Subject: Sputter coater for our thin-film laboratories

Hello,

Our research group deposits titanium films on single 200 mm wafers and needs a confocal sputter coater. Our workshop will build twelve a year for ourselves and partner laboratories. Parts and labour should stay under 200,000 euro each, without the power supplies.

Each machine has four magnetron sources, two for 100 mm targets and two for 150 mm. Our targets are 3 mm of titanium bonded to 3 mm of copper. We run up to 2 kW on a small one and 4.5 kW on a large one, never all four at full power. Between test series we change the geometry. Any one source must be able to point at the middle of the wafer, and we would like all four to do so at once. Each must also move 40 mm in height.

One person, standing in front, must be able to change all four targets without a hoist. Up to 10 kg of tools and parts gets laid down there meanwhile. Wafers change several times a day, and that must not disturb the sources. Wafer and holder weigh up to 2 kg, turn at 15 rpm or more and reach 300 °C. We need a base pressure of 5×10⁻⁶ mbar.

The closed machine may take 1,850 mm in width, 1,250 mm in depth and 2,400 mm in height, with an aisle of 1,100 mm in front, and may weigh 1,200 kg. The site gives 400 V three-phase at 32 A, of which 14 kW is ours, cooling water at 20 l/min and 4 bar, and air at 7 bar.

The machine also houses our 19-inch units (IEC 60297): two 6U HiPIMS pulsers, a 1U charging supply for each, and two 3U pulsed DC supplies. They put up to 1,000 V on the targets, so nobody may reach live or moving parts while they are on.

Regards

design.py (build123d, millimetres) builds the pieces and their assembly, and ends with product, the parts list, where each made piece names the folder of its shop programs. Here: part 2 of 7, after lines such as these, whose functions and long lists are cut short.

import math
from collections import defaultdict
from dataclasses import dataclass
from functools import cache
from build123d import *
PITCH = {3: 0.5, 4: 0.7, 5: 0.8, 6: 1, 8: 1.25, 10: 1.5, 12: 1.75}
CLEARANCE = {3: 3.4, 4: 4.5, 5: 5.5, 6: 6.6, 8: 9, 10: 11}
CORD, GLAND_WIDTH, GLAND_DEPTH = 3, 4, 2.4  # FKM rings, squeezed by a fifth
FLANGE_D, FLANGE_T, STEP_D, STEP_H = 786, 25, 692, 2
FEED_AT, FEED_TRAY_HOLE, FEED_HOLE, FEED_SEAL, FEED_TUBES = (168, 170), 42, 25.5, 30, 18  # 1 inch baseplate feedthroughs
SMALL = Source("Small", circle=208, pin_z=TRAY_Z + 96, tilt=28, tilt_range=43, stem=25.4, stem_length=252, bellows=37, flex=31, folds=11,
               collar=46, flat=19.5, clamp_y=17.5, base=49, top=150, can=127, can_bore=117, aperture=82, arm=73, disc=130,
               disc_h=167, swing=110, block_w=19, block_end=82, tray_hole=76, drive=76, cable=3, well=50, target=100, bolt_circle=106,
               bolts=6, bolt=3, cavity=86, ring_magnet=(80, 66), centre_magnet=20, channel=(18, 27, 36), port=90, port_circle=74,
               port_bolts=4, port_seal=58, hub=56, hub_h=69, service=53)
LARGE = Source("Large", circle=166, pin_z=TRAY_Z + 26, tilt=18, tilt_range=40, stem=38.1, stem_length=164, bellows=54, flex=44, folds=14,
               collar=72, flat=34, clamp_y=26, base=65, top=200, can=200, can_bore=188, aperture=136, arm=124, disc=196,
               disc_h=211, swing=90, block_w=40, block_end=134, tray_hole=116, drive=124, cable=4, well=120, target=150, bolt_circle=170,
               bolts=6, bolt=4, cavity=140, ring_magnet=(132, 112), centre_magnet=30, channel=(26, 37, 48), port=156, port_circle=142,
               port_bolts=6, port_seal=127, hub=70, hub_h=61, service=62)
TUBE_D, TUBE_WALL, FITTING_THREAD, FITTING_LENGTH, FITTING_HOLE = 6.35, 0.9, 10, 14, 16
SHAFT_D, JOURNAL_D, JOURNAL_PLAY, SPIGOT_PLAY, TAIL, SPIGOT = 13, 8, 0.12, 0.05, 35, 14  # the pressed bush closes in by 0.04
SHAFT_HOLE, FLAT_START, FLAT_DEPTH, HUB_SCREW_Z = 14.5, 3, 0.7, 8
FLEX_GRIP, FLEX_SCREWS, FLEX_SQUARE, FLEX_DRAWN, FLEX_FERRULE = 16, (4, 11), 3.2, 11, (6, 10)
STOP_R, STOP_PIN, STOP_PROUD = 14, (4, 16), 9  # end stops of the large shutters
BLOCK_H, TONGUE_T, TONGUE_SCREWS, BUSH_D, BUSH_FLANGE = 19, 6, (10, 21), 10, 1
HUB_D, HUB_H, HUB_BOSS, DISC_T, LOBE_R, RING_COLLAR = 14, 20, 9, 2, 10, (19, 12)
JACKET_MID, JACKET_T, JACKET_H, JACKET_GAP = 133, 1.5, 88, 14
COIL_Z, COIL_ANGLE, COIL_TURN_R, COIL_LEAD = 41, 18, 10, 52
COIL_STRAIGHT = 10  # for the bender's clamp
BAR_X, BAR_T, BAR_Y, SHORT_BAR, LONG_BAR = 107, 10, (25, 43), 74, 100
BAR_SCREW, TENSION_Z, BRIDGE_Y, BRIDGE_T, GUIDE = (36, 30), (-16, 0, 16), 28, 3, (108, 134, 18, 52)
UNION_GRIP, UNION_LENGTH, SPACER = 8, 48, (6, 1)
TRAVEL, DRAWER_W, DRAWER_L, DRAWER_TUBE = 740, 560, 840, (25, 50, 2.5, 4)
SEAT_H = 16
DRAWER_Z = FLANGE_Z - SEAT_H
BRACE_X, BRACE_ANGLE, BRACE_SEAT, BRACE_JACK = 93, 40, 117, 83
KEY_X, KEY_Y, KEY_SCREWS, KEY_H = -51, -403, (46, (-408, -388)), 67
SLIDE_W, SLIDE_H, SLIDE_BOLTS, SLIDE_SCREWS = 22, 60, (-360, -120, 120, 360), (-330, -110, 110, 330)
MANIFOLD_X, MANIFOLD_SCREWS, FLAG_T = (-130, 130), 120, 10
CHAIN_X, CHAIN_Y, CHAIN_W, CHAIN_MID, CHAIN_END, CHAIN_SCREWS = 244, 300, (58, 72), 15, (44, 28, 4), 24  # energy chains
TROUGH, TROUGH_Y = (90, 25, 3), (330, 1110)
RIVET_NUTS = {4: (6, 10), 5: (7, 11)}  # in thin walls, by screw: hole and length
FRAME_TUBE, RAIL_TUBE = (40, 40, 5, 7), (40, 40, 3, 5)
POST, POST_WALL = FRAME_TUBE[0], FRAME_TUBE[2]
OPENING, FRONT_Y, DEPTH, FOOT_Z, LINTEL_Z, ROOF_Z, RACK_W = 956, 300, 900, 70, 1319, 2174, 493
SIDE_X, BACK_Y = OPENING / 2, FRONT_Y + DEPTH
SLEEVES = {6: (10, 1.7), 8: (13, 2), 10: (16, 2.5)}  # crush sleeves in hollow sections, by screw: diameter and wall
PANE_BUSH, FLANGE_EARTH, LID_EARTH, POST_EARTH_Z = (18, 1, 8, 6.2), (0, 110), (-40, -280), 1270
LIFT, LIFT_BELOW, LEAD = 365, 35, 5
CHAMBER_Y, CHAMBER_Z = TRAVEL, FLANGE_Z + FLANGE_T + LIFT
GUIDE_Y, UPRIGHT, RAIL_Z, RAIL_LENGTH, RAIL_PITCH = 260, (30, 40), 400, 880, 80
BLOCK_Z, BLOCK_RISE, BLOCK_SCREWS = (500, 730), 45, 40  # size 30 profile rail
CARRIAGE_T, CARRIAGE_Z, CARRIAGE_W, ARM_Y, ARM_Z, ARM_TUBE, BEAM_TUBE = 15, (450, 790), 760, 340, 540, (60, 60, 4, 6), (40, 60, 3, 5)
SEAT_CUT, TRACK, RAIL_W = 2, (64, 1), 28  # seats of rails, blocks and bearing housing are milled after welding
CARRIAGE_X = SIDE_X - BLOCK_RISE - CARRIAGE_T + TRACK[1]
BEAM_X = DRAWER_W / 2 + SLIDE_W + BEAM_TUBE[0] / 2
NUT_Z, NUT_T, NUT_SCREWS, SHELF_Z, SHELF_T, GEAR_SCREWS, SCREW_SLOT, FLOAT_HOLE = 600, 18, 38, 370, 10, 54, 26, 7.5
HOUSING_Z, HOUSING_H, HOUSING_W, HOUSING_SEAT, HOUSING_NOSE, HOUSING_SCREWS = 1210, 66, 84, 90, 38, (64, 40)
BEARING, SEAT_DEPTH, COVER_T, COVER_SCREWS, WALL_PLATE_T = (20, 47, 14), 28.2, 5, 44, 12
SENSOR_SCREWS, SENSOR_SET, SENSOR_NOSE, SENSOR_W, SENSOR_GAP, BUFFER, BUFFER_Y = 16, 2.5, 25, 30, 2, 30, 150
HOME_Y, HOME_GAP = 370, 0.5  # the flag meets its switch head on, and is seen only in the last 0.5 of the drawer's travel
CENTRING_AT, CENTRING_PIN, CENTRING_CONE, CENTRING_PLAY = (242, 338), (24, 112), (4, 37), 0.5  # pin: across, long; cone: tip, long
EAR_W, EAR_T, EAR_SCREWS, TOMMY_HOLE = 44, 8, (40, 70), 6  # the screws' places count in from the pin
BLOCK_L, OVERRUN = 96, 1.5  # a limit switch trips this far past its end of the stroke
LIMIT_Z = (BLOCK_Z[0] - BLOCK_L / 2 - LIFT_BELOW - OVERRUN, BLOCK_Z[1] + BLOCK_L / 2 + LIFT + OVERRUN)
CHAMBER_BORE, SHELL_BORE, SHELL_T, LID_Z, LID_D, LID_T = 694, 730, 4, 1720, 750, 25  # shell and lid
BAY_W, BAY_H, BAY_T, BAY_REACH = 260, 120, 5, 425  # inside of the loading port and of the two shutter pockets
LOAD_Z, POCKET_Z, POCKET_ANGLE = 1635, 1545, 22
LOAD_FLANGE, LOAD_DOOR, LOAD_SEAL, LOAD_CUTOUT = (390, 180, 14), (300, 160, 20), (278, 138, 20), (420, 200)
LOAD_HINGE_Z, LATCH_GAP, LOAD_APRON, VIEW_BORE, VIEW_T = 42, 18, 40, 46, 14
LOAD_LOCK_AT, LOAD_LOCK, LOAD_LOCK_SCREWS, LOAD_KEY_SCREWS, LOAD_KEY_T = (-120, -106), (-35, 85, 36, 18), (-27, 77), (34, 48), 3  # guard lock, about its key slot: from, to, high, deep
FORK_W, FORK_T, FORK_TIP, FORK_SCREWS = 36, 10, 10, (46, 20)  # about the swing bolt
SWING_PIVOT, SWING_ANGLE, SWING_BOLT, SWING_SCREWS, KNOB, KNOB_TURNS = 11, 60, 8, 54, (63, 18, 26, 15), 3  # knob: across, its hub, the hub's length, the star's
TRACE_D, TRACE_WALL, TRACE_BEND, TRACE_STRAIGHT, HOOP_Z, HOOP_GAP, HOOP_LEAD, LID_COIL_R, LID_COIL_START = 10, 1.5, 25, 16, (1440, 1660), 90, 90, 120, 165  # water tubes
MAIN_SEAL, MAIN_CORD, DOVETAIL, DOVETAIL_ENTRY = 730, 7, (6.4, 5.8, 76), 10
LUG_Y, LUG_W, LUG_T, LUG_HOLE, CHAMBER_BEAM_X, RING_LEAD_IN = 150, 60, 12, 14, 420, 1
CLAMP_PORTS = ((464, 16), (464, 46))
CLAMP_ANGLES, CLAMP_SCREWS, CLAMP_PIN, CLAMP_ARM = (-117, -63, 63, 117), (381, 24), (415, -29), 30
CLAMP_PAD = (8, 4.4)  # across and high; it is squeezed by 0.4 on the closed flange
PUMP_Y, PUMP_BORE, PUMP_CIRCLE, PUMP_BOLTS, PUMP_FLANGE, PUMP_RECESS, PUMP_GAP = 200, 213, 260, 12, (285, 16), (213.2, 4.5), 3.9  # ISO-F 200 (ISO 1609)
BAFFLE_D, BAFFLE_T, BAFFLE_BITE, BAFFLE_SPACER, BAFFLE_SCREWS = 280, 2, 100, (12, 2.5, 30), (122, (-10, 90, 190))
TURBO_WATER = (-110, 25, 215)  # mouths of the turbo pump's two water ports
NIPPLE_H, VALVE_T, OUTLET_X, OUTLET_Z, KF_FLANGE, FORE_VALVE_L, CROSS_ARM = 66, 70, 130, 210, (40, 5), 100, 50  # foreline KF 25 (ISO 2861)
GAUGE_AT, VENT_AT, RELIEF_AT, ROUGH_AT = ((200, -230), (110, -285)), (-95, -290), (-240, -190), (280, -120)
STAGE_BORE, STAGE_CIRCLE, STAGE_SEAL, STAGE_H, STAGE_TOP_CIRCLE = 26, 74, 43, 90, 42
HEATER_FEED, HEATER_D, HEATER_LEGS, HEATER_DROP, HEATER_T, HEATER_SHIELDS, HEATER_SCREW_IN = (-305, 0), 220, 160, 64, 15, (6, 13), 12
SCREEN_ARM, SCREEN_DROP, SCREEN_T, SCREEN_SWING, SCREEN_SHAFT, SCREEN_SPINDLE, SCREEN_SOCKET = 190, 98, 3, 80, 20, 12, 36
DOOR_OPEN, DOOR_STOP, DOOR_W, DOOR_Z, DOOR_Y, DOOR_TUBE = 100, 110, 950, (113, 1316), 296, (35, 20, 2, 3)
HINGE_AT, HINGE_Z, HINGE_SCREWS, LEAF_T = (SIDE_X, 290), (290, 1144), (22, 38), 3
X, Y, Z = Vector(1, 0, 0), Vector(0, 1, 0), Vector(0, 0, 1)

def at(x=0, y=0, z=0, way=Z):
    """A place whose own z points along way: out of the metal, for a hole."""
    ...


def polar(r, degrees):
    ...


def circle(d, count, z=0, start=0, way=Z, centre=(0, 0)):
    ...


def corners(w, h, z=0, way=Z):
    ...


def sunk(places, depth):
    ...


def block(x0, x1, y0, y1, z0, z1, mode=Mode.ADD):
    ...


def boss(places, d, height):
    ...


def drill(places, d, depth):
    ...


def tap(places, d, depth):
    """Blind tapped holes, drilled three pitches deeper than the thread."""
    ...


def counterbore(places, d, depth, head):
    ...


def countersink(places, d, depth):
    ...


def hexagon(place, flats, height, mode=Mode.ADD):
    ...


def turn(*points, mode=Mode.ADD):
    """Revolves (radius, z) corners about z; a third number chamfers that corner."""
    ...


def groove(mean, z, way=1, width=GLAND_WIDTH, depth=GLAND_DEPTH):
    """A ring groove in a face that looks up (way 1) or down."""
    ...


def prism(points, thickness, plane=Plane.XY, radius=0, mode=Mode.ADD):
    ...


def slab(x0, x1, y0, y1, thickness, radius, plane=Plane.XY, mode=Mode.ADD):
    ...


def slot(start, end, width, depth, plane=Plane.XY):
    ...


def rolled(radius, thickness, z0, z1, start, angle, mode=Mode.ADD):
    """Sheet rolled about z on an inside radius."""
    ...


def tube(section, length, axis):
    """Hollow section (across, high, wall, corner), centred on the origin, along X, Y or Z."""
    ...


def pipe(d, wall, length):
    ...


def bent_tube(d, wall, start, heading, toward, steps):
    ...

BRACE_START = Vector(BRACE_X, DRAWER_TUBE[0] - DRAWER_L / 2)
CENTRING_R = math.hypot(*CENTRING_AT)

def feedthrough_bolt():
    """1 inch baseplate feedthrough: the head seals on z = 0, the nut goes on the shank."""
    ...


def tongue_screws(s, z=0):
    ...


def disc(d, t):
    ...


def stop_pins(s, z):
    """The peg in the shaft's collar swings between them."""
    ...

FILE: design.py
def shutter_block(s):
    """Its tongue is screwed under the head's base, at z = 0."""
    top, half = BLOCK_H - TONGUE_T, s.block_w / 2
    with BuildPart() as piece:
        block(s.can / 2 - TONGUE_SCREWS[1] - 6, s.block_end, -half, half, -TONGUE_T, 0)
        block(s.can / 2 + 0.5, s.block_end, -half, half, 0, top)
        drill([at(s.arm, 0, top)], BUSH_D, BLOCK_H)
        counterbore(tongue_screws(s, -TONGUE_T), 4, TONGUE_T, 4)
        if s is LARGE:
            drill(stop_pins(s, top), STOP_PIN[0], BLOCK_H)
    return piece.part


def make_shutter_bush():
    with BuildPart() as piece:
        turn((JOURNAL_D / 2, -BLOCK_H), (BUSH_D / 2 + 0.02, -BLOCK_H, 0.3), (BUSH_D / 2 + 0.02, 0), (SHAFT_D / 2 + 0.5, 0), (SHAFT_D / 2 + 0.5, BUSH_FLANGE), (JOURNAL_D / 2, BUSH_FLANGE, 0.3))
    return piece.part


def shoulder_h(s):
    return s.base + BLOCK_H - TONGUE_T + BUSH_FLANGE


def shaft_length(s):
    return s.disc_h - HUB_H - shoulder_h(s)


TAIL_END = -BUSH_FLANGE - BLOCK_H - TAIL


def flex_hole(s):
    return s.cable + 0.2, FLEX_GRIP


def shutter_shaft(s):
    """Two set screws grip the flexible shaft in its tail; the hub's set screw bears on a flat."""
    r, spigot, high, end = (JOURNAL_D - JOURNAL_PLAY) / 2, (JOURNAL_D - SPIGOT_PLAY) / 2, shaft_length(s), TAIL_END
    with BuildPart() as piece:
        turn((0, end), (r, end, 0.5), (r, 0), (SHAFT_D / 2, 0, 0.3), (SHAFT_D / 2, high, 0.3), (spigot, high), (spigot, high + SPIGOT, 0.5), (0, high + SPIGOT))
        block(JOURNAL_D / 2 - FLAT_DEPTH, JOURNAL_D, -JOURNAL_D, JOURNAL_D, high + FLAT_START, high + SPIGOT, Mode.SUBTRACT)
        drill([at(z=end, way=-Z)], *flex_hole(s))
        drill([at(r, 0, end + z, X) for z in FLEX_SCREWS], 3, JOURNAL_D)
    return piece.part


def make_shaft_collar():
    d, high = RING_COLLAR
    with BuildPart() as piece:
        turn((JOURNAL_D / 2, 0), (d / 2, 0, 0.5), (d / 2, high, 0.5), (JOURNAL_D / 2, high))
        drill([at(d / 2, 0, high / 2, X)], 4, d / 2)
    return piece.part


def make_shutter_hub():
    with BuildPart() as piece:
        turn((JOURNAL_D / 2, 0, 0.3), (HUB_D / 2, 0, 0.3), (HUB_D / 2, HUB_H), (HUB_BOSS / 2 - 0.1, HUB_H), (HUB_BOSS / 2 - 0.1, HUB_H + 6, 0.5), (0, HUB_H + 6), (0, SPIGOT + 2), (JOURNAL_D / 2, SPIGOT + 2))
        drill([at(HUB_D / 2, 0, HUB_SCREW_Z, X)], 3, HUB_D / 2)
    return piece.part


def paddle(d, arm, thickness):
    """A disc drawn out to a lobe round its shaft, which stands at the origin."""
    slope = math.degrees(math.acos((d / 2 - LOBE_R) / arm))
    big, small = Vector(*polar(d / 2, slope)) - X * arm, Vector(*polar(LOBE_R, slope))
    with BuildPart() as piece:
        with BuildSketch():
            with BuildLine():
                ThreePointArc(big, (-arm - d / 2, 0), (big.X, -big.Y))
                Line((big.X, -big.Y), (small.X, -small.Y))
                ThreePointArc((small.X, -small.Y), (LOBE_R, 0), small)
                Line(small, big)
            make_face()
            Circle(HUB_BOSS / 2, mode=Mode.SUBTRACT)
        extrude(amount=thickness)
    return piece.part


def shutter_disc(s):
    return paddle(s.disc, s.arm, DISC_T)


# ---------------------------------------------------------------- cooling jacket

JACKET_R = LARGE.can / 2 + JACKET_T
COIL_R = JACKET_R + TUBE_D / 2
COIL_HEADING, COIL_TOWARD = Vector(*polar(1, 90 - COIL_ANGLE)), Vector(*polar(1, 180 - COIL_ANGLE))
COIL_START = Vector(*polar(COIL_R + 2 * COIL_TURN_R, -COIL_ANGLE), COIL_Z) - COIL_HEADING * (COIL_LEAD - COIL_STRAIGHT)
COIL_LAP = (("FEED", COIL_STRAIGHT), ("BEND", 360 - 2 * COIL_ANGLE, COIL_R), ("FEED", COIL_STRAIGHT))
COIL_STEPS = (("FEED", COIL_LEAD), ("BEND", 180, COIL_TURN_R), ("TURN", 180), *COIL_LAP, ("TURN", 90),
              ("BEND", 90, COIL_TURN_R), ("FEED", 2 * (COIL_Z - COIL_TURN_R)), ("BEND", 90, COIL_TURN_R), ("TURN", -90),
              *COIL_LAP, ("TURN", 180), ("BEND", 180, COIL_TURN_R), ("FEED", COIL_LEAD))
TENSION_X = BAR_X + BAR_T / 2


def make_jacket_band():
    with BuildPart() as piece:
        rolled(LARGE.can / 2, JACKET_T, -JACKET_H / 2, JACKET_H / 2, JACKET_GAP, 360 - 2 * JACKET_GAP)
    return piece.part


def make_cooling_coil():
    return bent_tube(TUBE_D, TUBE_WALL, COIL_START, COIL_HEADING, COIL_TOWARD, COIL_STEPS)


def bar_screws(x):
    return [at(x, BAR_SCREW[0], z, X) for z in (-BAR_SCREW[1], BAR_SCREW[1])]


def make_jacket_lug():
    with BuildPart() as piece:
        block(BAR_X - 20, BAR_X, *BAR_Y, -SHORT_BAR / 2, SHORT_BAR / 2)
        drill([at(z=SHORT_BAR / 2)], 2 * JACKET_R, SHORT_BAR)
        drill(bar_screws(BAR_X), 5, 20)
    return piece.part


def jacket_bar(length):
    with BuildPart() as piece:
        block(BAR_X, BAR_X + BAR_T, *BAR_Y, -length / 2, length / 2)
        counterbore(bar_screws(BAR_X + BAR_T), 5, BAR_T, 5.5)
        counterbore([at(TENSION_X, BAR_Y[1], z, Y) for z in TENSION_Z], 4, BAR_Y[1] - BAR_Y[0], 5)
        tap([at(TENSION_X, BRIDGE_Y, k * length / 2, Z * k) for k in (1, -1)], 3, 6)
    return piece.part


def make_long_jacket_bar():
    return jacket_bar(LONG_BAR)


def make_short_jacket_bar():
    return jacket_bar(SHORT_BAR)


def make_bridge_spacer():
    return pipe(*SPACER, (LONG_BAR - SHORT_BAR) / 2)


def make_tension_block():
    """The tension screws pull both ends of the band toward it; the shutter shaft passes through."""
    x0, x1, width, high = GUIDE
    with BuildPart() as piece:
        block(x0, x1, -width / 2, width / 2, -high / 2, high / 2)
        drill([at(LARGE.arm, 0, high / 2)], SHAFT_HOLE, high)
        drill([at(TENSION_X, width / 2, z, Y) for z in TENSION_Z], 4, width)
        drill([at(x1, 0, z, X) for z in TENSION_Z[::2]], CLEARANCE[3], x1 - LARGE.arm)
    return piece.part


def make_shaft_bridge():
    x, y = LARGE.arm + 11, BAR_Y[1]
    with BuildPart() as piece:
        prism(((BAR_X, -y), (BAR_X + BAR_T + 2, -y), (x, -10), (x, 10), (BAR_X + BAR_T + 2, y), (BAR_X, y)), BRIDGE_T, radius=2)
        drill([at(LARGE.arm, 0, BRIDGE_T)], SHAFT_HOLE, BRIDGE_T)
        drill([at(TENSION_X, k * BRIDGE_Y, BRIDGE_T) for k in (1, -1)], CLEARANCE[3], BRIDGE_T)
    return piece.part


def make_hose_union():
    """1/4 inch compression union with the tail of a corrugated hose."""
    with BuildPart() as piece:
        turn((0, 0), (5.5, 0), (5.5, 28), (3.2, 28), (3.2, 36), (5.5, 39), (5.5, UNION_LENGTH), (0, UNION_LENGTH))
        for z, flats, high in ((0, 14, 11), (13, 12.7, 4), (19, 14, 9)):
            hexagon(at(z=z), flats, high)
        drill([at(way=-Z)], TUBE_D, UNION_GRIP)
        drill([at(z=UNION_LENGTH)], 4.5, UNION_LENGTH)
    return piece.part


# ---------------------------------------------------------------- drawer

DRAWER_MID = DRAWER_Z - DRAWER_TUBE[1] / 2
DRAWER_INSIDE = DRAWER_W - 2 * DRAWER_TUBE[0]
BAR_MID_Y = (DRAWER_L - DRAWER_TUBE[0]) / 2
BRACE_LENGTH = (DRAWER_INSIDE / 2 - BRACE_X) / math.cos(math.radians(BRACE_ANGLE))
SIDE_BAR_LENGTH = DRAWER_L - 2 * DRAWER_TUBE[0]
KEY_PAD = (62, 30, 5)


def sleeve_hole(screw):
    return SLEEVES[screw][0] + 0.2


def rivet_nut(screw):
    """Flush head; drawn without the fold that setting raises behind the wall"""
    d, length = RIVET_NUTS[screw]
    with BuildPart() as piece:
        turn((screw / 2, 0), (d / 2, 0), (d / 2, -length, 0.3), (screw / 2, -length))
    return piece.part


def make_rivet_nut_m4():
    return rivet_nut(4)


def make_rivet_nut_m5():
    return rivet_nut(5)


def make_drawer_sleeve():
    return pipe(*SLEEVES[8], DRAWER_TUBE[0])


def make_beam_sleeve():
    return pipe(*SLEEVES[10], POST)


def make_door_sleeve():
    return pipe(*SLEEVES[6], DOOR_TUBE[1])


def make_drawer_side_bar():
    with BuildPart() as piece:
        tube(DRAWER_TUBE, SIDE_BAR_LENGTH, "Y")
        drill([at(DRAWER_TUBE[0] / 2, y, 0, X) for y in SLIDE_BOLTS], sleeve_hole(8), DRAWER_TUBE[0])
        drill([at(0, CHAIN_Y + k * CHAIN_SCREWS / 2, -DRAWER_TUBE[1] / 2, -Z) for k in (1, -1)], RIVET_NUTS[5][0], 5)
    return piece.part


def make_drawer_front_bar():
    with BuildPart() as piece:
        tube(DRAWER_TUBE, DRAWER_W, "X")
        drill([at(KEY_X + k * KEY_SCREWS[0] / 2, KEY_SCREWS[1][0] + BAR_MID_Y, DRAWER_TUBE[1] / 2) for k in (1, -1)], RIVET_NUTS[5][0], 5)
    return piece.part


def make_drawer_rear_bar():
    with BuildPart() as piece:
        tube(DRAWER_TUBE, DRAWER_W, "X")
        drill([at(x + k * MANIFOLD_SCREWS / 2, 0, -DRAWER_TUBE[1] / 2, -Z) for x in MANIFOLD_X for k in (1, -1)], RIVET_NUTS[5][0], 5)
    return piece.part


def make_drawer_brace():
    """Runs along x from the end bar to the side bar, mitred to both."""
    far, near = math.tan(math.radians(BRACE_ANGLE)), 1 / math.tan(math.radians(BRACE_ANGLE))
    w, h = DRAWER_TUBE[:2]
    with BuildPart() as piece:
        tube(DRAWER_TUBE, 4 * BRACE_LENGTH, "X")
        prism(((w * near, -w), (BRACE_LENGTH - w * far, -w), (BRACE_LENGTH + w * far, w), (-w * near, w)), 2 * h, Plane.XY.offset(-h), mode=Mode.INTERSECT)
        drill([at(BRACE_SEAT, 0, h / 2)], CLEARANCE[8], h)
    return piece.part


def make_key_pad():
    """One corner is cut to the brace beside it."""
    w, deep, t = KEY_PAD
    heel = DRAWER_TUBE[0] / 2 / math.sin(math.radians(BRACE_ANGLE)) - BRACE_X - KEY_X + 0.2
    with BuildPart() as piece:
        prism(((heel, 0), (w / 2, 0), (w / 2, deep), (-w / 2, deep), (-w / 2, (w / 2 + heel) * math.tan(math.radians(BRACE_ANGLE)))), t)
        drill([at(k * KEY_SCREWS[0] / 2, KEY_SCREWS[1][1] - BRACE_START.Y, t) for k in (1, -1)], 5, t)
    return piece.part


HOME_SWITCH = Pos(0, HOME_Y + FLAG_T / 2 + HOME_GAP + SENSOR_NOSE, BEAM_TUBE[1] / 2) * Rot(0, 0, -90)  # on the left slide beam, facing the front


def make_home_flag():
    """Stands on the side bar, and reaches over the slide and its beam to the switch"""
    nose, ledge, corner = DRAWER_W / 2 - BEAM_X - SENSOR_W / 2, (SLIDE_H - DRAWER_TUBE[1]) / 2 + 2, DRAWER_TUBE[3]
    back = DRAWER_TUBE[0] - corner
    with BuildPart() as piece:
        prism(((corner, 0), (back, 0), (back, ledge + 12), (nose, ledge + 12), (nose, ledge), (corner, ledge)), FLAG_T, radius=1)
    return piece.part


KEY_HOLES = [at(k * KEY_SCREWS[0] / 2, y - KEY_Y, 8) for k in (1, -1) for y in KEY_SCREWS[1]]


def make_flange_key():
    """Actuator of the flange switch: its tongue enters the switch when the flange is closed."""
    with BuildPart() as piece:
        prism(((-27, -19), (27, -19), (31, -15), (31, 22), (27, 26), (-27, 26), (-31, 22), (-31, -15)), 8)
        with BuildSketch(Plane.XY.offset(8)):
            with Locations((0, -4)):
                Rectangle(34, 26)
        with BuildSketch(Plane.XY.offset(22)):
            Rectangle(18, 12)
        loft()
        turn((0, 22), (5.8, 22), (5.8, 27, 2), (0, 27))
        prism(((-5, 22), (5, 22), (5, KEY_H - 6), (-1, KEY_H), (-5, KEY_H)), 5, Plane.XZ.offset(-2.5))
        drill(KEY_HOLES, CLEARANCE[5], 8)
    return piece.part


def make_seat_spring():
    """Stack of disc springs, on which the flange settles against its seal; drawn as one solid"""
    with BuildPart() as piece:
        turn((4.2, 0), *((12 - 2 * (k % 2), SEAT_H * k / 8) for k in range(9)), (4.2, SEAT_H))
    return piece.part


# A three-member telescopic slide: x from the drawer's side, y along it, z from the middle of its height
SLIDE_LUG = 10


def make_slide_inner():
    with BuildPart() as piece:
        block(0, 10, -DRAWER_L / 2, DRAWER_L / 2, -19.9, 19.9)
        block(10, 13, DRAWER_L / 2 - 30, DRAWER_L / 2 - 30 + SLIDE_LUG, -4, 4)
        drill([at(10, y, 0, X) for y in SLIDE_BOLTS], 8, 10)
    return piece.part


def make_slide_middle():
    with BuildPart() as piece:
        block(2, 15.9, -DRAWER_L / 2, DRAWER_L / 2, -25.9, 25.9)
        block(2, 10.1, -DRAWER_L / 2, DRAWER_L / 2, -20, 20, Mode.SUBTRACT)
        block(10, 13.2, DRAWER_L / 2 - 30 - TRAVEL / 2, DRAWER_L / 2 - 30 + SLIDE_LUG, -4.2, 4.2, Mode.SUBTRACT)
        for z in (-16, 16):
            block(15.9, 19, DRAWER_L / 2 - 30, DRAWER_L / 2 - 30 + SLIDE_LUG, z - 3, z + 3)
    return piece.part


def make_slide_outer():
    with BuildPart() as piece:
        block(3, SLIDE_W, -DRAWER_L / 2, DRAWER_L / 2, -SLIDE_H / 2, SLIDE_H / 2)
        block(3, 16, -DRAWER_L / 2, DRAWER_L / 2, -26, 26, Mode.SUBTRACT)
        for z in (-16, 16):
            block(16, 19.2, DRAWER_L / 2 - 30 - TRAVEL / 2, DRAWER_L / 2 - 30 + SLIDE_LUG, z - 3.2, z + 3.2, Mode.SUBTRACT)
        drill([at(SLIDE_W, y, 0, X) for y in SLIDE_SCREWS], 6, 6)
    return piece.part


MANIFOLD_HOLES = [at(k * MANIFOLD_SCREWS / 2, 0, -8, -Z) for k in (1, -1)]
MANIFOLD_PORTS, MANIFOLD_ROWS, MANIFOLD_DEEP = [(k - 2.5) * 16 for k in range(6)], (-24, -46), (40, 30)


def manifold(deep):
    """Hangs under the drawer's rear bar, with two rows of push-in ports toward the front"""
    with BuildPart() as piece:
        block(-70, 70, -12, 12, -8, 0)
        block(-52, 52, -deep, 12, -62, -8)
        boss([at(x, -deep, z, -Y) for x in MANIFOLD_PORTS for z in MANIFOLD_ROWS], 12, 8)
        boss([at(x, -8, -62, -Z) for x in (-20, 20)], 18, 14)
        drill(MANIFOLD_HOLES, CLEARANCE[5], 8)
    return piece.part


def make_valve_island():
    return manifold(MANIFOLD_DEEP[0])


def make_water_manifold():
    return manifold(MANIFOLD_DEEP[1])


CHAIN_OFFSET = (DRAWER_W - DRAWER_TUBE[0]) / 2 - CHAIN_X


def chain_screws(z):
    return [at(CHAIN_OFFSET, k * CHAIN_SCREWS / 2, z) for k in (1, -1)]


def make_chain_end():
    """End bracket of an energy chain, where the lines are tied down"""
    (inside, outside), (long, high, t) = CHAIN_W, CHAIN_END
    with BuildPart() as piece:
        block(-outside / 2, outside / 2, -long / 2, long / 2, 0, high)
        block(-inside / 2, inside / 2, -long / 2, long / 2, t, high, Mode.SUBTRACT)
        drill(chain_screws(t), CLEARANCE[5], t)
    return piece.part


def make_chain_trough():
    """Lies on both carriage arms and guides the chain's lower run"""
    (wide, high, t), half = TROUGH, (TROUGH_Y[1] - TROUGH_Y[0]) / 2
    with BuildPart() as piece:
        block(-wide / 2, wide / 2, -half, half, 0, high)
        block(t - wide / 2, wide / 2 - t, -half, half, t, high, Mode.SUBTRACT)
        drill(chain_screws(t), 5, t)
    return piece.part


# ---------------------------------------------------------------- lift

RAIL_SCREWS = [RAIL_PITCH * (k + 0.5) for k in range(RAIL_LENGTH // RAIL_PITCH)]
UPRIGHT_LENGTH = LINTEL_Z - FOOT_Z - POST
ARM_LENGTH = CARRIAGE_X + BEAM_X + POST / 2 + 10
BEAM_UNDER = DRAWER_MID - BEAM_TUBE[1] / 2
LEG_LENGTH = BEAM_UNDER - ARM_Z - ARM_TUBE[1] / 2
TIE_LENGTH, TIE_Z = CARRIAGE_X - BEAM_X - POST / 2, CARRIAGE_Z[1] - POST - 10
BLOCK_GAP, ACCESS_HOLE = 6, 14
LIMIT_X = SIDE_X + SENSOR_NOSE + SENSOR_GAP - BLOCK_GAP
SCREW_END, BEARING_Z = SHELF_Z - 76, HOUSING_Z + HOUSING_H - SEAT_DEPTH


def make_lift_upright():
    """The rail lies in the rebate, against its shoulder."""
    deep, wide = UPRIGHT
    with BuildPart() as piece:
        block(-SEAT_CUT, deep - SEAT_CUT, -wide / 2, wide / 2, 0, UPRIGHT_LENGTH)
        block(-SEAT_CUT, 0, -RAIL_W / 2, wide / 2, 0, UPRIGHT_LENGTH, Mode.SUBTRACT)
        tap([at(0, 0, RAIL_Z + z - FOOT_Z - POST, -X) for z in RAIL_SCREWS], 8, 15)
        tap([at(LIMIT_X - SIDE_X, wide / 2, z + k * SENSOR_SCREWS / 2 - FOOT_Z - POST, Y) for z in LIMIT_Z for k in (1, -1)], 4, 10)
    return piece.part


def rail_outline(play=0):
    side = RAIL_W / 2 + play
    half = [(0, side), (9 - play, side), (12 - play, side - 4), (16 + play, side - 4), (19 + play, side), (26 + play, side)]
    return [(-x, y) for x, y in half] + [(-x, -y) for x, y in reversed(half)]


def make_lift_rail():
    with BuildPart() as piece:
        prism(rail_outline(), RAIL_LENGTH)
        counterbore([at(-26, 0, z, -X) for z in RAIL_SCREWS], 8, 26, 12)
    return piece.part


BLOCK_HOLES = [at(-BLOCK_RISE, i * BLOCK_SCREWS / 2, j * BLOCK_SCREWS / 2, -X) for i in (1, -1) for j in (1, -1)]


def make_lift_block():
    with BuildPart() as piece:
        block(-BLOCK_RISE, -BLOCK_GAP, -30, 30, -36, 36)
        block(1 - BLOCK_RISE, -BLOCK_GAP, -29, 29, -BLOCK_L / 2, BLOCK_L / 2)
        prism(rail_outline(0.05), 100, Plane.XY.offset(-50), mode=Mode.SUBTRACT)
        drill(BLOCK_HOLES, 8, 12)
    return piece.part


TABLE_HOLES = [(k * GUIDE_Y / 2, z) for k in (1, -1) for z in (CARRIAGE_Z[0] + 35, CARRIAGE_Z[1] - 35)]  # they hold the carriage on the mill


def make_carriage_plate():
    with BuildPart() as piece:
        slab(-CARRIAGE_W / 2, CARRIAGE_W / 2, *CARRIAGE_Z, CARRIAGE_T, 10)
        for k in (1, -1):
            slab(k * 70, k * (GUIDE_Y - 60), CARRIAGE_Z[0] + 70, CARRIAGE_Z[1] - 70, CARRIAGE_T, 25, mode=Mode.SUBTRACT)
            block(k * GUIDE_Y - TRACK[0] / 2, k * GUIDE_Y + TRACK[0] / 2, *CARRIAGE_Z, CARRIAGE_T - TRACK[1], CARRIAGE_T, Mode.SUBTRACT)
        drill([Pos(k * GUIDE_Y, z) * p for k in (1, -1) for z in BLOCK_Z for p in corners(BLOCK_SCREWS, BLOCK_SCREWS, CARRIAGE_T)], CLEARANCE[8], CARRIAGE_T)
        drill([at(*p, CARRIAGE_T) for p in TABLE_HOLES], CLEARANCE[8], CARRIAGE_T)
    return piece.part


def plain_tube(section, length, axis):
    with BuildPart() as piece:
        tube(section, length, axis)
    return piece.part


def make_carriage_arm():
    return plain_tube(ARM_TUBE, ARM_LENGTH, "X")


def make_carriage_leg():
    return plain_tube(FRAME_TUBE, LEG_LENGTH, "Z")


def make_carriage_tie():
    return plain_tube(FRAME_TUBE, TIE_LENGTH, "X")

def slide_beam(side):
    """The slide's screws pass through the outer wall and bear on the inner one."""
    half = side * BEAM_TUBE[0] / 2
    with BuildPart() as piece:
        tube(BEAM_TUBE, DRAWER_L, "Y")
        drill([at(half, y, 0, X * side) for y in SLIDE_SCREWS], ACCESS_HOLE, 5)
        drill([at(-half, y, 0, X * -side) for y in SLIDE_SCREWS], CLEARANCE[6], 5)
        if side < 0:
            drill([HOME_SWITCH * p for p in sunk(SENSOR_HOLES, 12)], RIVET_NUTS[4][0], 5)
    return piece.part


def make_left_slide_beam():
    return slide_beam(-1)


def make_right_slide_beam():
    return slide_beam(1)


def make_nut_bracket():
    """Its wide holes, and those of the gear shelf, let nut and gearbox find the line of the screw."""
    with BuildPart() as piece:
        slab(TRACK[1] - BLOCK_RISE, 32, -45, 45, NUT_T, 0)
        slot((0, 0), (60, 0), SCREW_SLOT, NUT_T)
        drill(corners(NUT_SCREWS, NUT_SCREWS, NUT_T), FLOAT_HOLE, NUT_T)
    return piece.part


BUFFER_SEATS = [at(-BLOCK_RISE - CARRIAGE_T / 2, k * BUFFER_Y, SHELF_T) for k in (1, -1)]


def make_gear_shelf():
    half = GUIDE_Y - UPRIGHT[1] / 2
    with BuildPart() as piece:
        slab(-70, POST, -half, half, SHELF_T, 0)
        slot((0, 0), (-90, 0), SCREW_SLOT, SHELF_T)
        drill(corners(GEAR_SCREWS, GEAR_SCREWS, SHELF_T), FLOAT_HOLE, SHELF_T)
        drill(BUFFER_SEATS, 8, SHELF_T)
    return piece.part


def make_lift_buffer():
    """Catches the carriage 5 below the end of its range."""
    with BuildPart() as piece:
        turn(*shank(8, SHELF_T), (BUFFER / 2, 0), (BUFFER / 2, BUFFER, 2), (0, BUFFER))
    return piece.part


def make_wall_plate():
    half = GUIDE_Y + UPRIGHT[1] / 2 - 10
    with BuildPart() as piece:
        slab(-half, half, -HOUSING_H / 2 - 15, HOUSING_H / 2 + 25, WALL_PLATE_T, 5)
        block(-HOUSING_SEAT / 2, HOUSING_SEAT / 2, -2 * HOUSING_H, 2 * HOUSING_H, 0, SEAT_CUT, Mode.SUBTRACT)
        drill(corners(*HOUSING_SCREWS, WALL_PLATE_T), 8, WALL_PLATE_T)
    return piece.part


HOUSING_HOLES = [at(-HOUSING_NOSE, i * HOUSING_SCREWS[0] / 2, (HOUSING_H + j * HOUSING_SCREWS[1]) / 2, -X) for i in (1, -1) for j in (1, -1)]


def make_bearing_housing():
    with BuildPart() as piece:
        block(-HOUSING_NOSE, UPRIGHT[0], -HOUSING_W / 2, HOUSING_W / 2, 0, HOUSING_H)
        drill([at(z=HOUSING_H)], BEARING[1], SEAT_DEPTH)
        drill([at(z=HOUSING_H)], BEARING[1] - 7, HOUSING_H)
        counterbore(HOUSING_HOLES, 8, HOUSING_NOSE + UPRIGHT[0], 8.5)
        tap(corners(COVER_SCREWS, COVER_SCREWS, HOUSING_H), 4, 9)
    return piece.part


def make_bearing_cover():
    with BuildPart() as piece:
        slab(-29, 29, -29, 29, COVER_T, 5)
        drill([at(z=COVER_T)], BEARING[1] - 7, COVER_T)
        drill(corners(COVER_SCREWS, COVER_SCREWS, COVER_T), CLEARANCE[4], COVER_T)
    return piece.part


def make_bearing_inner_ring():
    return pipe(28.6, 4.3, BEARING[2])


def make_bearing_outer_ring():
    return pipe(BEARING[1], 9.1, BEARING[2])


def make_lift_screw():
    """Tr24x5 with machined ends; its thread is drawn as rings"""
    first, last, top = NUT_Z - 130, HOUSING_Z - 10, BEARING_Z + 2 * BEARING[2] + 12
    thread = [p for z in range(first, last, LEAD) for p in ((12, z + 0.9), (9.5, z + 2.5), (12, z + 4.1))]
    with BuildPart() as piece:
        turn((0, SCREW_END), (9, SCREW_END, 1), (9, SHELF_Z + 20), (12, SHELF_Z + 20), *thread, (12, BEARING_Z), (10, BEARING_Z), (10, top, 1), (0, top))
        block(5.5, 10, -3, 3, SCREW_END + 15, SCREW_END + 55, Mode.SUBTRACT)
        block(8, 10, -2, 2, top - 14, top, Mode.SUBTRACT)
    return piece.part


def make_parallel_key():
    with BuildPart() as piece:
        block(0, 6, -3, 3, 0, 40)
    return piece.part


def make_lock_nut():
    with BuildPart() as piece:
        turn((10, 0), (13, 0), (16, 1.5), (16, 6), (10, 6))
        with PolarLocations(16, 4):
            Box(4, 4, 12, mode=Mode.SUBTRACT)
    return piece.part


def make_tab_washer():
    """MB4 (DIN 5406): its tongue lies in the screw's slot, and one tab is bent into the nut."""
    with BuildPart() as piece:
        turn((10.05, 0), (13, 0), (18, 2.5), (18, 3.5), (13, 1), (10.05, 1))
        with PolarLocations(17.5, 11, 180 / 11):
            Box(7, 4.5, 10, mode=Mode.SUBTRACT)
        block(15.2, 19, -4, 4, 0, 5, Mode.SUBTRACT)
        block(14.2, 15.2, -1.9, 1.9, 1.5, 6)
        block(8.4, 10.5, -1.9, 1.9, 0, 1)
    return piece.part


def make_lift_nut():
    """Bronze flange nut, with the safety nut that trails it."""
    with BuildPart() as piece:
        turn((12.1, 0), (33, 0), (33, -12), (18, -12), (18, -52), (15, -52), (15, -56), (18, -56), (18, -76), (12.1, -76))
        drill(corners(NUT_SCREWS, NUT_SCREWS), 6, 12)
    return piece.part


def make_lift_gear_motor():
    """Size 40 worm gearbox with a size 63 brake motor and encoder"""
    with BuildPart() as piece:
        slab(-50, 50, -50, 70, 78, 12, Plane.XY.offset(-78))
        boss([at(-50, 40, -39, -X)], 70, 25)
        boss([at(-75, 40, -39, -X)], 120, 190)
        boss([at(-265, 40, -39, -X)], 110, 70)
        block(-200, -120, 95, 140, -75, -3)
        drill([at()], 30.1, 78)
        drill([at(z=-30)], 60, 18)
        drill(corners(GEAR_SCREWS, GEAR_SCREWS), 6, 13)
    return piece.part


def make_gear_motor_output():
    with BuildPart() as piece:
        turn((9.01, 0), (15, 0), (15, -30.1), (29.9, -30.1), (29.9, -47.9), (15, -47.9), (15, -78), (9.01, -78))
        block(0, 11.8, -3.01, 3.01, -78, 0, Mode.SUBTRACT)
    return piece.part


SENSOR_HOLES = [at(0, k * SENSOR_SCREWS / 2, 12) for k in (1, -1)]


def inductive_switch(setting):
    """It senses along x, and is set in slots that run along setting."""
    with BuildPart() as piece:
        slab(-8, SENSOR_NOSE, -SENSOR_W / 2, SENSOR_W / 2, 12, 2)
        for k in (1, -1):
            slot(*(Y * k * SENSOR_SCREWS / 2 + setting * run for run in (-SENSOR_SET, SENSOR_SET)), CLEARANCE[4], 12)
    return piece.part


def make_limit_switch():
    return inductive_switch(Y)


def make_home_switch():
    return inductive_switch(X)


# ---------------------------------------------------------------- chamber and substrate stage

CLAMP_HOLES = [at(CLAMP_SCREWS[0], k * CLAMP_SCREWS[1] / 2, FLANGE_T) for k in (1, -1)]
SHELL_H, SHELL_GAP = LID_Z - CHAMBER_Z - FLANGE_T, 0.1
DOVETAIL_FOOT = DOVETAIL[0] + 2 * DOVETAIL[1] / math.tan(math.radians(DOVETAIL[2]))
SCREEN_PLACE, SHELL_R = Pos(SCREEN_ARM, 0), SHELL_BORE / 2 + SHELL_T
BAYS = ((-90, LOAD_Z), (-POCKET_ANGLE, POCKET_Z), (POCKET_ANGLE - 180, POCKET_Z))  # the loading port, and a pocket for each large shutter to open into
BAY_ANGLE = math.degrees(math.asin(BAY_W / 2 / SHELL_R))
CHEEK_Y = (BAY_W + BAY_T) / 2
CHEEK_X, CHEEK_MITRE = math.sqrt(SHELL_R ** 2 - CHEEK_Y ** 2), round(math.degrees(math.asin(CHEEK_Y / SHELL_R)))


def make_chamber_ring():
    """The main seal lies in a dovetail groove, so that it stays in when the flange drops."""
    mean, mouth, foot, deep = MAIN_SEAL / 2, DOVETAIL[0] / 2, DOVETAIL_FOOT / 2, DOVETAIL[1]
    with BuildPart() as piece:
        turn((CHAMBER_BORE / 2, 0, RING_LEAD_IN), (mean - mouth, 0), (mean - foot, deep), (mean + foot, deep), (mean + mouth, 0), (FLANGE_D / 2, 0), (FLANGE_D / 2, FLANGE_T), (CHAMBER_BORE / 2, FLANGE_T))
        drill([at(mean, 0, 0, -Z)], DOVETAIL_ENTRY, deep)  # way in for the cutter, which also vents the groove
        drill([Rot(0, 0, a) * p for a in CLAMP_ANGLES for p in CLAMP_HOLES], 6, FLANGE_T)
    return piece.part


def make_chamber_shell():
    with BuildPart() as piece:
        rolled(SHELL_BORE / 2, SHELL_T, 0, SHELL_H, 90 + SHELL_GAP / 2, 360 - SHELL_GAP)
        for angle, z in BAYS:
            low = z - BAY_H / 2 - CHAMBER_Z - FLANGE_T
            rolled(SHELL_BORE / 2 - 1, SHELL_T + 2, low, low + BAY_H, angle - BAY_ANGLE, 2 * BAY_ANGLE, Mode.SUBTRACT)
    return piece.part


def make_bay_plate():
    """Floor or roof of a bay; x runs out from the chamber's axis."""
    half = BAY_W / 2 + BAY_T
    with BuildPart() as piece:
        slab(SHELL_R - 50, BAY_REACH, -half, half, BAY_T, 0)
        drill([at(z=BAY_T)], 2 * SHELL_R, BAY_T)
    return piece.part


def make_bay_cheek():
    """Mitred to the shell."""
    half, long = BAY_T / 2, BAY_REACH - CHEEK_X
    lean = half * math.tan(math.radians(CHEEK_MITRE))
    with BuildPart() as piece:
        prism(((lean, -half), (long, -half), (long, half), (-lean, half)), BAY_H, Plane.XY.offset(-BAY_H / 2))
    return piece.part


def make_pocket_end():
    with BuildPart() as piece:
        slab(-BAY_W / 2 - BAY_T, BAY_W / 2 + BAY_T, -BAY_H / 2 - BAY_T, BAY_H / 2 + BAY_T, BAY_T, 0)
    return piece.part


LOAD_HINGE_X, LATCH_X = LOAD_DOOR[0] / 2 + 3, -LOAD_DOOR[0] / 2 - LATCH_GAP
LOAD_PADS = [(LOAD_HINGE_X + HINGE_SCREWS[0], k * LOAD_HINGE_Z) for k in (1, -1)]
PAD_H = LOAD_DOOR[2] - LEAF_T - 1


def pad_screws(x, y, z):
    return [at(x, y + k * HINGE_SCREWS[1] / 2, z) for k in (1, -1)]


def load_lock_screws(z):
    return [at(x, 0, z) for x in LOAD_LOCK_SCREWS]


def load_key_screws(z):
    return [at(0, y, z) for y in LOAD_KEY_SCREWS]


def swing_screws(z):
    return [at(0, k * SWING_SCREWS / 2, z) for k in (1, -1)]


def fork_screws(z):
    return [at(FORK_SCREWS[0], k * FORK_SCREWS[1] / 2, z) for k in (1, -1)]


def make_loading_flange():
    """The apron under the port carries the guard lock."""
    w, h, t = LOAD_FLANGE
    with BuildPart() as piece:
        slab(-w / 2, w / 2, -h / 2 - LOAD_APRON, h / 2, t, 8)
        slab(-BAY_W / 2, BAY_W / 2, -BAY_H / 2, BAY_H / 2, t, 5, mode=Mode.SUBTRACT)
        drill([p for x, y in LOAD_PADS for p in pad_screws(x, y, t)] + [Pos(LATCH_X, 0) * p for p in swing_screws(t)], 6, t)
        drill([Pos(*LOAD_LOCK_AT) * p for p in load_lock_screws(t)], 4, t)
    return piece.part


def make_loading_switch():
    """Guard lock; the origin lies under its key slot."""
    x0, x1, high, deep = LOAD_LOCK
    with BuildPart() as piece:
        slab(x0, x1, -high / 2, high / 2, deep, 3)
        boss([at(x0, 0, deep / 2, -X)], 12, 10)
        block(-9, 9, -3, 3, 4, deep, Mode.SUBTRACT)
        counterbore(load_lock_screws(deep), 4, deep, 4)
    return piece.part


def make_loading_key():
    """Screwed on the door's face, at z = 0; its tongue turns in to the lock."""
    with BuildPart() as piece:
        slab(-10, 10, -6, LOAD_KEY_SCREWS[1] + 8, LOAD_KEY_T, 2)
        block(-7, 7, -2, 2, 6 - LOAD_DOOR[2], 0)
        drill(load_key_screws(LOAD_KEY_T), CLEARANCE[4], LOAD_KEY_T)
    return piece.part


def make_latch_fork():
    """Stands out over the door's edge; the swing bolt lies at the bottom of its slot."""
    width = SWING_BOLT + 0.6
    with BuildPart() as piece:
        slab(-FORK_TIP, FORK_SCREWS[0] + 10, -FORK_W / 2, FORK_W / 2, FORK_T, 4)
        slot(((SWING_BOLT - width) / 2, 0), (-2 * FORK_TIP, 0), width, FORK_T)
        drill(fork_screws(FORK_T), CLEARANCE[6], FORK_T)
    return piece.part


KNOB_SEAT, KNOB_RISE, KNOB_THREAD, EYE_D, EYE_W = LOAD_DOOR[2] + FORK_T - SWING_PIVOT, KNOB_TURNS * PITCH[SWING_BOLT], 14, 13, 9


def make_swing_bolt_base():
    """The bolt swings out until it lies on the slope between the cheeks."""
    half, slope = EYE_W / 2 + 0.1, Rot(0, -SWING_ANGLE, 0)
    rest = [(p.X, SWING_PIVOT + p.Z) for p in ((slope * Pos(-SWING_BOLT / 2, 0, run)).position for run in (7, 12))]
    with BuildPart() as piece:
        slab(-13, 12, -SWING_SCREWS / 2 - 9, SWING_SCREWS / 2 + 9, 4, 3)
        for k in (1, -1):
            block(-13, 9, k * half, k * (half + 5), 4, SWING_PIVOT + 7)
        prism((*rest, (rest[1][0], 4), (rest[0][0], 4)), 2 * half, Plane.XZ.offset(-half))
        boss([at(0, -half, SWING_PIVOT, Y)], 6, 2 * half)
        countersink(swing_screws(4), 6, 4)
    return piece.part


def make_swing_bolt():
    """About its pivot. A collar on its end keeps the knob."""
    r, end = SWING_BOLT / 2, KNOB_SEAT + KNOB_THREAD + KNOB_RISE
    with BuildPart() as piece:
        turn((0, 0), (r, 0), (r, end), (r + 1.5, end), (r + 1.5, end + 2), (0, end + 2))
        boss([at(0, -EYE_W / 2, 0, Y)], EYE_D, EYE_W)
        drill([at(0, EYE_W / 2, 0, Y)], 6.06, EYE_W)
    return piece.part


def make_star_knob():
    """Draws the door on its seal: 1,200 N for the full squeeze take 2.2 N m."""
    d, hub, long, high = KNOB
    with BuildPart() as piece:
        turn((SWING_BOLT / 2, 0), (hub / 2, 0), (hub / 2, long), (d / 2, long, 2), (d / 2, long + high, 3), (6, long + high), (6, KNOB_THREAD), (SWING_BOLT / 2, KNOB_THREAD))
        drill(circle(d + 6, 7, long + high), 20, high)
    return piece.part


def make_hinge_pad():
    with BuildPart() as piece:
        slab(-14, 14, -28, 28, PAD_H, 0)
        drill(pad_screws(0, 0, PAD_H), CLEARANCE[6], PAD_H)
    return piece.part


def door_seal_line(more=0):
    w, h, r = LOAD_SEAL
    return -w / 2 - more, w / 2 + more, -h / 2 - more, h / 2 + more, r + more


def make_loading_door():
    """The knob brings it to its seal; air pressure then holds it shut until the chamber is vented."""
    w, h, t = LOAD_DOOR
    with BuildPart() as piece:
        slab(-w / 2, w / 2, -h / 2, h / 2, t, 3)
        for more, mode in ((GLAND_WIDTH / 2, Mode.SUBTRACT), (-GLAND_WIDTH / 2, Mode.ADD)):
            *sides, r = door_seal_line(more)
            slab(*sides, GLAND_DEPTH, r, mode=mode)
        drill([at(z=t)], VIEW_BORE, t)
        tap(view_screws(t) + [Pos(LATCH_X, 0) * p for p in fork_screws(t)], 6, 12.5)
        tap([Pos(*LOAD_LOCK_AT) * p for p in load_key_screws(t)], 4, 8)
        tap([p for k in (1, -1) for p in pad_screws(LOAD_HINGE_X - HINGE_SCREWS[0], k * LOAD_HINGE_Z, t)], 6, 9.5)
    return piece.part


def make_door_seal():
    """An O-ring, stretched by 2% onto the inner wall of its groove."""
    x0, x1, y0, y1, r = door_seal_line((CORD - GLAND_WIDTH) / 2 - 0.05)
    with BuildPart() as piece:
        with BuildLine() as line:
            FilletPolyline((x0, y0), (x1, y0), (x1, y1), (x0, y1), radius=r, close=True)
        with BuildSketch(Plane(line.line @ 0, z_dir=line.line % 0)):
            Circle(CORD / 2)
        sweep()
    return piece.part


def view_screws(z):
    return circle(SMALL.port_circle, 4, z, 45)


def make_viewport():
    with BuildPart() as piece:
        turn((VIEW_BORE / 2, 0), (SMALL.port / 2, 0), (SMALL.port / 2, VIEW_T, 1), (VIEW_BORE / 2, VIEW_T, 2))
        groove(VIEW_BORE + 3, 10, 1, 3, 6)
        groove(SMALL.port_seal, 0, -1)
        drill(view_screws(VIEW_T), CLEARANCE[6], VIEW_T)
    return piece.part


def make_viewport_glass():
    return disc(VIEW_BORE + 6, 6)


LATCH_SEAT = LEAF_T + 1


def make_latch_base():
    with BuildPart() as piece:
        slab(-12, 12, -28, 28, LATCH_SEAT - 0.1, 3)
        turn((0, 0), (6, 0), (6, LATCH_SEAT + 12.1), (9, LATCH_SEAT + 12.1), (9, LATCH_SEAT + 15, 1), (0, LATCH_SEAT + 15))
        countersink(pad_screws(0, 0, LATCH_SEAT - 0.1), 6, LATCH_SEAT)
    return piece.part


def make_latch_lever():
    """Its ramps ride up on the door's face."""
    with BuildPart() as piece:
        prism(((-9, 1.5), (-4, 0), (4, 0), (9, 1.5), (9, 12), (-9, 12)), 60, Plane.YZ.offset(-30))
        boss([at()], 24, 12)
        drill([at(z=12)], 12.06, 12)
    return piece.part


HOOP_R, HOOP_START = SHELL_R + TRACE_D / 2, HOOP_GAP / 2 - 90
HOOP = (Vector(*polar(HOOP_R, HOOP_START)) - Vector(*polar(HOOP_LEAD, HOOP_START + 90)), Vector(*polar(1, HOOP_START + 90)), Vector(*polar(-1, HOOP_START)),
        (("FEED", HOOP_LEAD), ("BEND", 360 - HOOP_GAP, HOOP_R), ("FEED", HOOP_LEAD)))
LID_HEADING, LID_RISER = Vector(*polar(1, LID_COIL_START + 90)), (("FEED", 20), ("BEND", 90, TRACE_BEND))
LID_COIL = (Vector(*polar(LID_COIL_R, LID_COIL_START), TRACE_D / 2 + TRACE_BEND + 20) - LID_HEADING * (TRACE_BEND + TRACE_STRAIGHT), -Z, LID_HEADING,
            (*LID_RISER, ("TURN", -90), ("FEED", TRACE_STRAIGHT), ("BEND", 540 - 2 * LID_COIL_START, LID_COIL_R), ("FEED", TRACE_STRAIGHT), ("TURN", 90), *LID_RISER[::-1]))
TUBE_UNION = 40


def tube_ends(start, heading, *_):
    """Where the unions sit on a water tube that is symmetric about y."""
    return [at(k * start.X, start.Y, start.Z, Vector(-k * heading.X, -heading.Y, -heading.Z)) * Pos(0, 0, -UNION_GRIP) for k in (1, -1)]


def make_cooling_hoop():
    return bent_tube(TRACE_D, TRACE_WALL, *HOOP)


def make_lid_coil():
    """Lies over the heater, round the stage's seal."""
    return bent_tube(TRACE_D, TRACE_WALL, *LID_COIL)


def make_tube_union():
    with BuildPart() as piece:
        boss([at()], 14, TUBE_UNION)
        for z, high in ((0, 14), (17, 6)):
            hexagon(at(z=z), 17, high)
        drill([at(way=-Z)], TRACE_D, UNION_GRIP)
        drill([at(z=TUBE_UNION)], 7, TUBE_UNION)
    return piece.part


def pump_screws(z, way=Z):
    return circle(PUMP_CIRCLE, PUMP_BOLTS, z, 180 / PUMP_BOLTS, way)


def baffle_screws(z, way=Z):
    return [at(*polar(BAFFLE_SCREWS[0], a), z, way) for a in BAFFLE_SCREWS[1]]


def make_pump_baffle():
    """Hides the pump port from every target, and is taken down to be blasted clean; the heater covers its bite."""
    with BuildPart() as piece:
        boss([at()], BAFFLE_D, BAFFLE_T)
        drill([at(0, -PUMP_Y, BAFFLE_T)], 2 * BAFFLE_BITE, BAFFLE_T)
        drill(baffle_screws(BAFFLE_T), CLEARANCE[6], BAFFLE_T)
    return piece.part


def make_baffle_spacer():
    return pipe(*BAFFLE_SPACER)


def make_centring_lug():
    """Lies on the chamber's ring; a pin on the flange enters its hole"""
    with BuildPart() as piece:
        slab(SHELL_R + 5 - CENTRING_R, EAR_W / 2 + 3, -EAR_W / 2, EAR_W / 2, LUG_T, 5)
        drill([at(z=LUG_T)], CENTRING_PIN[0] + CENTRING_PLAY, LUG_T)
    return piece.part


def make_centring_pin():
    """Its cone catches a flange that is 10 off, and has it within 0.25 before the tongue enters the flange switch and the step the chamber's bore"""
    (d, long), (tip, cone) = CENTRING_PIN, CENTRING_CONE
    with BuildPart() as piece:
        turn((0, 0), (d / 2, 0, 0.5), (d / 2, cone - long), (tip / 2, -long), (0, -long))
        tap([at()], 10, 18)
        drill([at(d / 2, 0, -32, X)], TOMMY_HOLE, d)
    return piece.part


def make_chamber_lid():
    with BuildPart() as piece:
        boss([at()], LID_D, LID_T)
        drill([at(0, PUMP_Y, LID_T)], PUMP_BORE, LID_T)
        drill([at(z=LID_T), SCREEN_PLACE * at(z=LID_T)], STAGE_BORE, LID_T)
        drill([at(*p, LID_T) for p in (*GAUGE_AT, HEATER_FEED, VENT_AT, RELIEF_AT, ROUGH_AT)], FEED_HOLE, LID_T)
        tap([at(*LID_EARTH, LID_T), *(place * p for place in (Location(), SCREEN_PLACE) for p in circle(STAGE_CIRCLE, 4, LID_T, 45))], 6, 10)
        tap(circle(HEATER_LEGS, 2, 0, 90, -Z) + [Pos(0, PUMP_Y) * p for p in baffle_screws(0, -Z)], 6, 10)
    return piece.part


def make_chamber_lug():
    """The wide hole lets the chamber be centred on the closed flange."""
    with BuildPart() as piece:
        slab(CHAMBER_BORE / 2 - 70, CHAMBER_BEAM_X + POST / 2, LUG_Y - LUG_W / 2, LUG_Y + LUG_W / 2, LUG_T, 5)
        drill([at(z=LUG_T)], 2 * SHELL_R, LUG_T)
        drill([at(CHAMBER_BEAM_X, LUG_Y, LUG_T)], LUG_HOLE, LUG_T)
    return piece.part


def make_clamp_frame():
    """Pneumatic toggle clamp; x runs out from the chamber's axis, z = 0 is the seal face."""
    x, z = CLAMP_PIN
    with BuildPart() as piece:
        slab(SHELL_R + 4, 400, -19, 19, 6, 3, Plane.XY.offset(FLANGE_T))
        block(396, 424, -9, 9, -8, FLANGE_T + 6)
        for y in (-5.2, 9):
            prism(((396, -8), (424, -8), (424, -20), (446, -28), (446, -39), (424, -39), (x, -48), (404, -40)), 3.8, Plane.XZ.offset(-y), 3)
        boss([at(x, -11, z, Y), at(440, -11, -33, Y), at(410, -11, 12, Y)], 6, 22)
        drill(sunk(CLAMP_HOLES, -6), CLEARANCE[6], 6)
        drill([at(403, 9, height, Y) for height in (2, -13)], 5, 18)
    return piece.part


def make_clamp_cylinder():
    with BuildPart() as piece:
        slab(424, 460, -19, 19, 62, 4, Plane.XY.offset(5))
        boss([at(440, 0, 5, -Z)], 8, 35)
        boss([at(x - 4, 0, z, X) for x, z in CLAMP_PORTS], 10, 8)
    return piece.part


def make_clamp_arm():
    with BuildPart() as piece:
        prism(((-8, 8), (8, 8), (8, -CLAMP_ARM), (0, -CLAMP_ARM), (0, -18), (-8, -10)), 10, Plane.XZ.offset(-5), 2)
        drill([at(0, 5, 0, Y)], 6.06, 10)
    return piece.part


def make_clamp_pad():
    """Sprung, and set on its thread: it gives the 1.2 that the main seal stands proud in air, so that the toggle always goes over."""
    d, high = CLAMP_PAD
    with BuildPart() as piece:
        turn((0, 0), (d / 2, 0), (d / 2, high, 1), (0, high))
    return piece.part


def pump_recess(z, way=Z):
    drill([at(z=z, way=way)], *PUMP_RECESS)


def make_pump_nipple():
    (d, t), r = PUMP_FLANGE, PUMP_BORE / 2
    with BuildPart() as piece:
        turn((r - 0.5, 0), (r + 3, 0), (r + 3, NIPPLE_H - t), (d / 2, NIPPLE_H - t), (d / 2, NIPPLE_H), (r - 0.5, NIPPLE_H))
        pump_recess(NIPPLE_H)
        drill(pump_screws(NIPPLE_H), CLEARANCE[10], t)
    return piece.part


def make_centring_ring():
    """Its inner and outer ring and the O-ring between them are drawn as one"""
    r = PUMP_BORE / 2
    with BuildPart() as piece:
        turn((r - 2.5, -2), (r, -2), (r, 0), (r + 12, 0), (r + 12, PUMP_GAP), (r, PUMP_GAP), (r, PUMP_GAP + 2), (r - 2.5, PUMP_GAP + 2))
    return piece.part


VALVE_THREADS = pump_screws(VALVE_T) + pump_screws(0, -Z)


def make_gate_valve():
    """Each face has its own blind tapped holes, clear of the gate's way."""
    with BuildPart() as piece:
        boss([at()], PUMP_FLANGE[0], VALVE_T)
        block(-330, 0, -115, 115, 18, VALVE_T - 18)
        boss([at(-330, 0, VALVE_T / 2, -X)], 63, 110)
        drill([at(z=VALVE_T)], 200, VALVE_T)
        pump_recess(VALVE_T)
        pump_recess(0, -Z)
        drill(VALVE_THREADS, 10, 16)
    return piece.part


def kf_stub(place, length):
    """A tube that ends in a KF flange."""
    d, t = KF_FLANGE
    boss([place], 28, length)
    boss([place * Pos(0, 0, length - t)], d, t)


def kf_clamp(place):
    """The clamp ring with which a fitting sits on a flange that ends at place; drawn shut and without its wing nut"""
    d, t = KF_FLANGE
    boss([place * Pos(0, 0, -t)], d + 15, 3 * t)
    drill([place], d, t)


def make_turbo_pump():
    d, t = PUMP_FLANGE
    with BuildPart() as piece:
        turn((0, 30), (100, 30), (100, 0), (d / 2, 0), (d / 2, t), (110, t), (110, 150), (92, 175), (92, 255, 6), (0, 255))
        block(-38, 38, -125, -60, 170, 250)
        kf_stub(at(80, 0, OUTLET_Z, X), OUTLET_X - 80)
        boss([at(TURBO_WATER[0], k * TURBO_WATER[1], TURBO_WATER[2], X) for k in (1, -1)], 16, 30)
        pump_recess(0, -Z)
        drill(pump_screws(t), CLEARANCE[10], t)
    return piece.part


def make_foreline_valve():
    """Shuts the turbo pump's outlet while the chamber is roughed."""
    with BuildPart() as piece:
        kf_stub(at(), FORE_VALVE_L)
        kf_clamp(at())
        boss([at(0, -25, FORE_VALVE_L / 2, Y)], 50, 115)
    return piece.part


def make_foreline_cross():
    with BuildPart() as piece:
        kf_stub(at(), 2 * CROSS_ARM)
        for k in (1, -1):
            kf_stub(at(0, 0, CROSS_ARM, Y * k), CROSS_ARM)
        kf_clamp(at())
    return piece.part


def make_foreline_gauge():
    with BuildPart() as piece:
        turn((0, 0), (10, 0), (10, 25), (22, 25, 2), (22, 80, 2), (0, 80))
        kf_clamp(at())
    return piece.part


def make_roughing_valve():
    """Angle valve of the line that passes by the gate valve and the turbo pump."""
    with BuildPart() as piece:
        feedthrough_bolt()
        turn((0, 6), (14, 6), (14, 25), (25, 25, 2), (25, 130, 2), (0, 130))
        kf_stub(at(0, 0, CROSS_ARM, Y), CROSS_ARM)
        drill([at(z=-42, way=-Z)], 18, 80)
    return piece.part


def make_relief_valve():
    with BuildPart() as piece:
        feedthrough_bolt()
        turn((0, 6), (14, 6), (14, 20), (22, 20), (22, 45, 2), (0, 45))
        drill([at(z=-42, way=-Z)], 18, 75)
        drill([at(22, 0, 28, X)], 10, 44)
    return piece.part


def make_vacuum_gauge():
    """On a 1 inch baseplate port, its head on the air side."""
    with BuildPart() as piece:
        feedthrough_bolt()
        turn((0, 6), (10, 6), (10, 30), (29, 30, 2), (29, 125, 2), (0, 125))
        drill([at(z=-42, way=-Z)], 16, 60)
    return piece.part


def make_vent_valve():
    """Lets filtered air in before the flange is lowered"""
    with BuildPart() as piece:
        feedthrough_bolt()
        turn((0, 6), (12, 6), (12, 30), (16, 30), (16, 70, 2), (0, 70))
        boss([at(10, 0, 18, X)], 12, 25)
        drill([at(z=-42, way=-Z)], 6, 60)
    return piece.part


def make_heater_feedthrough():
    with BuildPart() as piece:
        feedthrough_bolt()
        turn((0, 6), (12, 6), (12, 40, 2), (0, 40))
    return piece.part
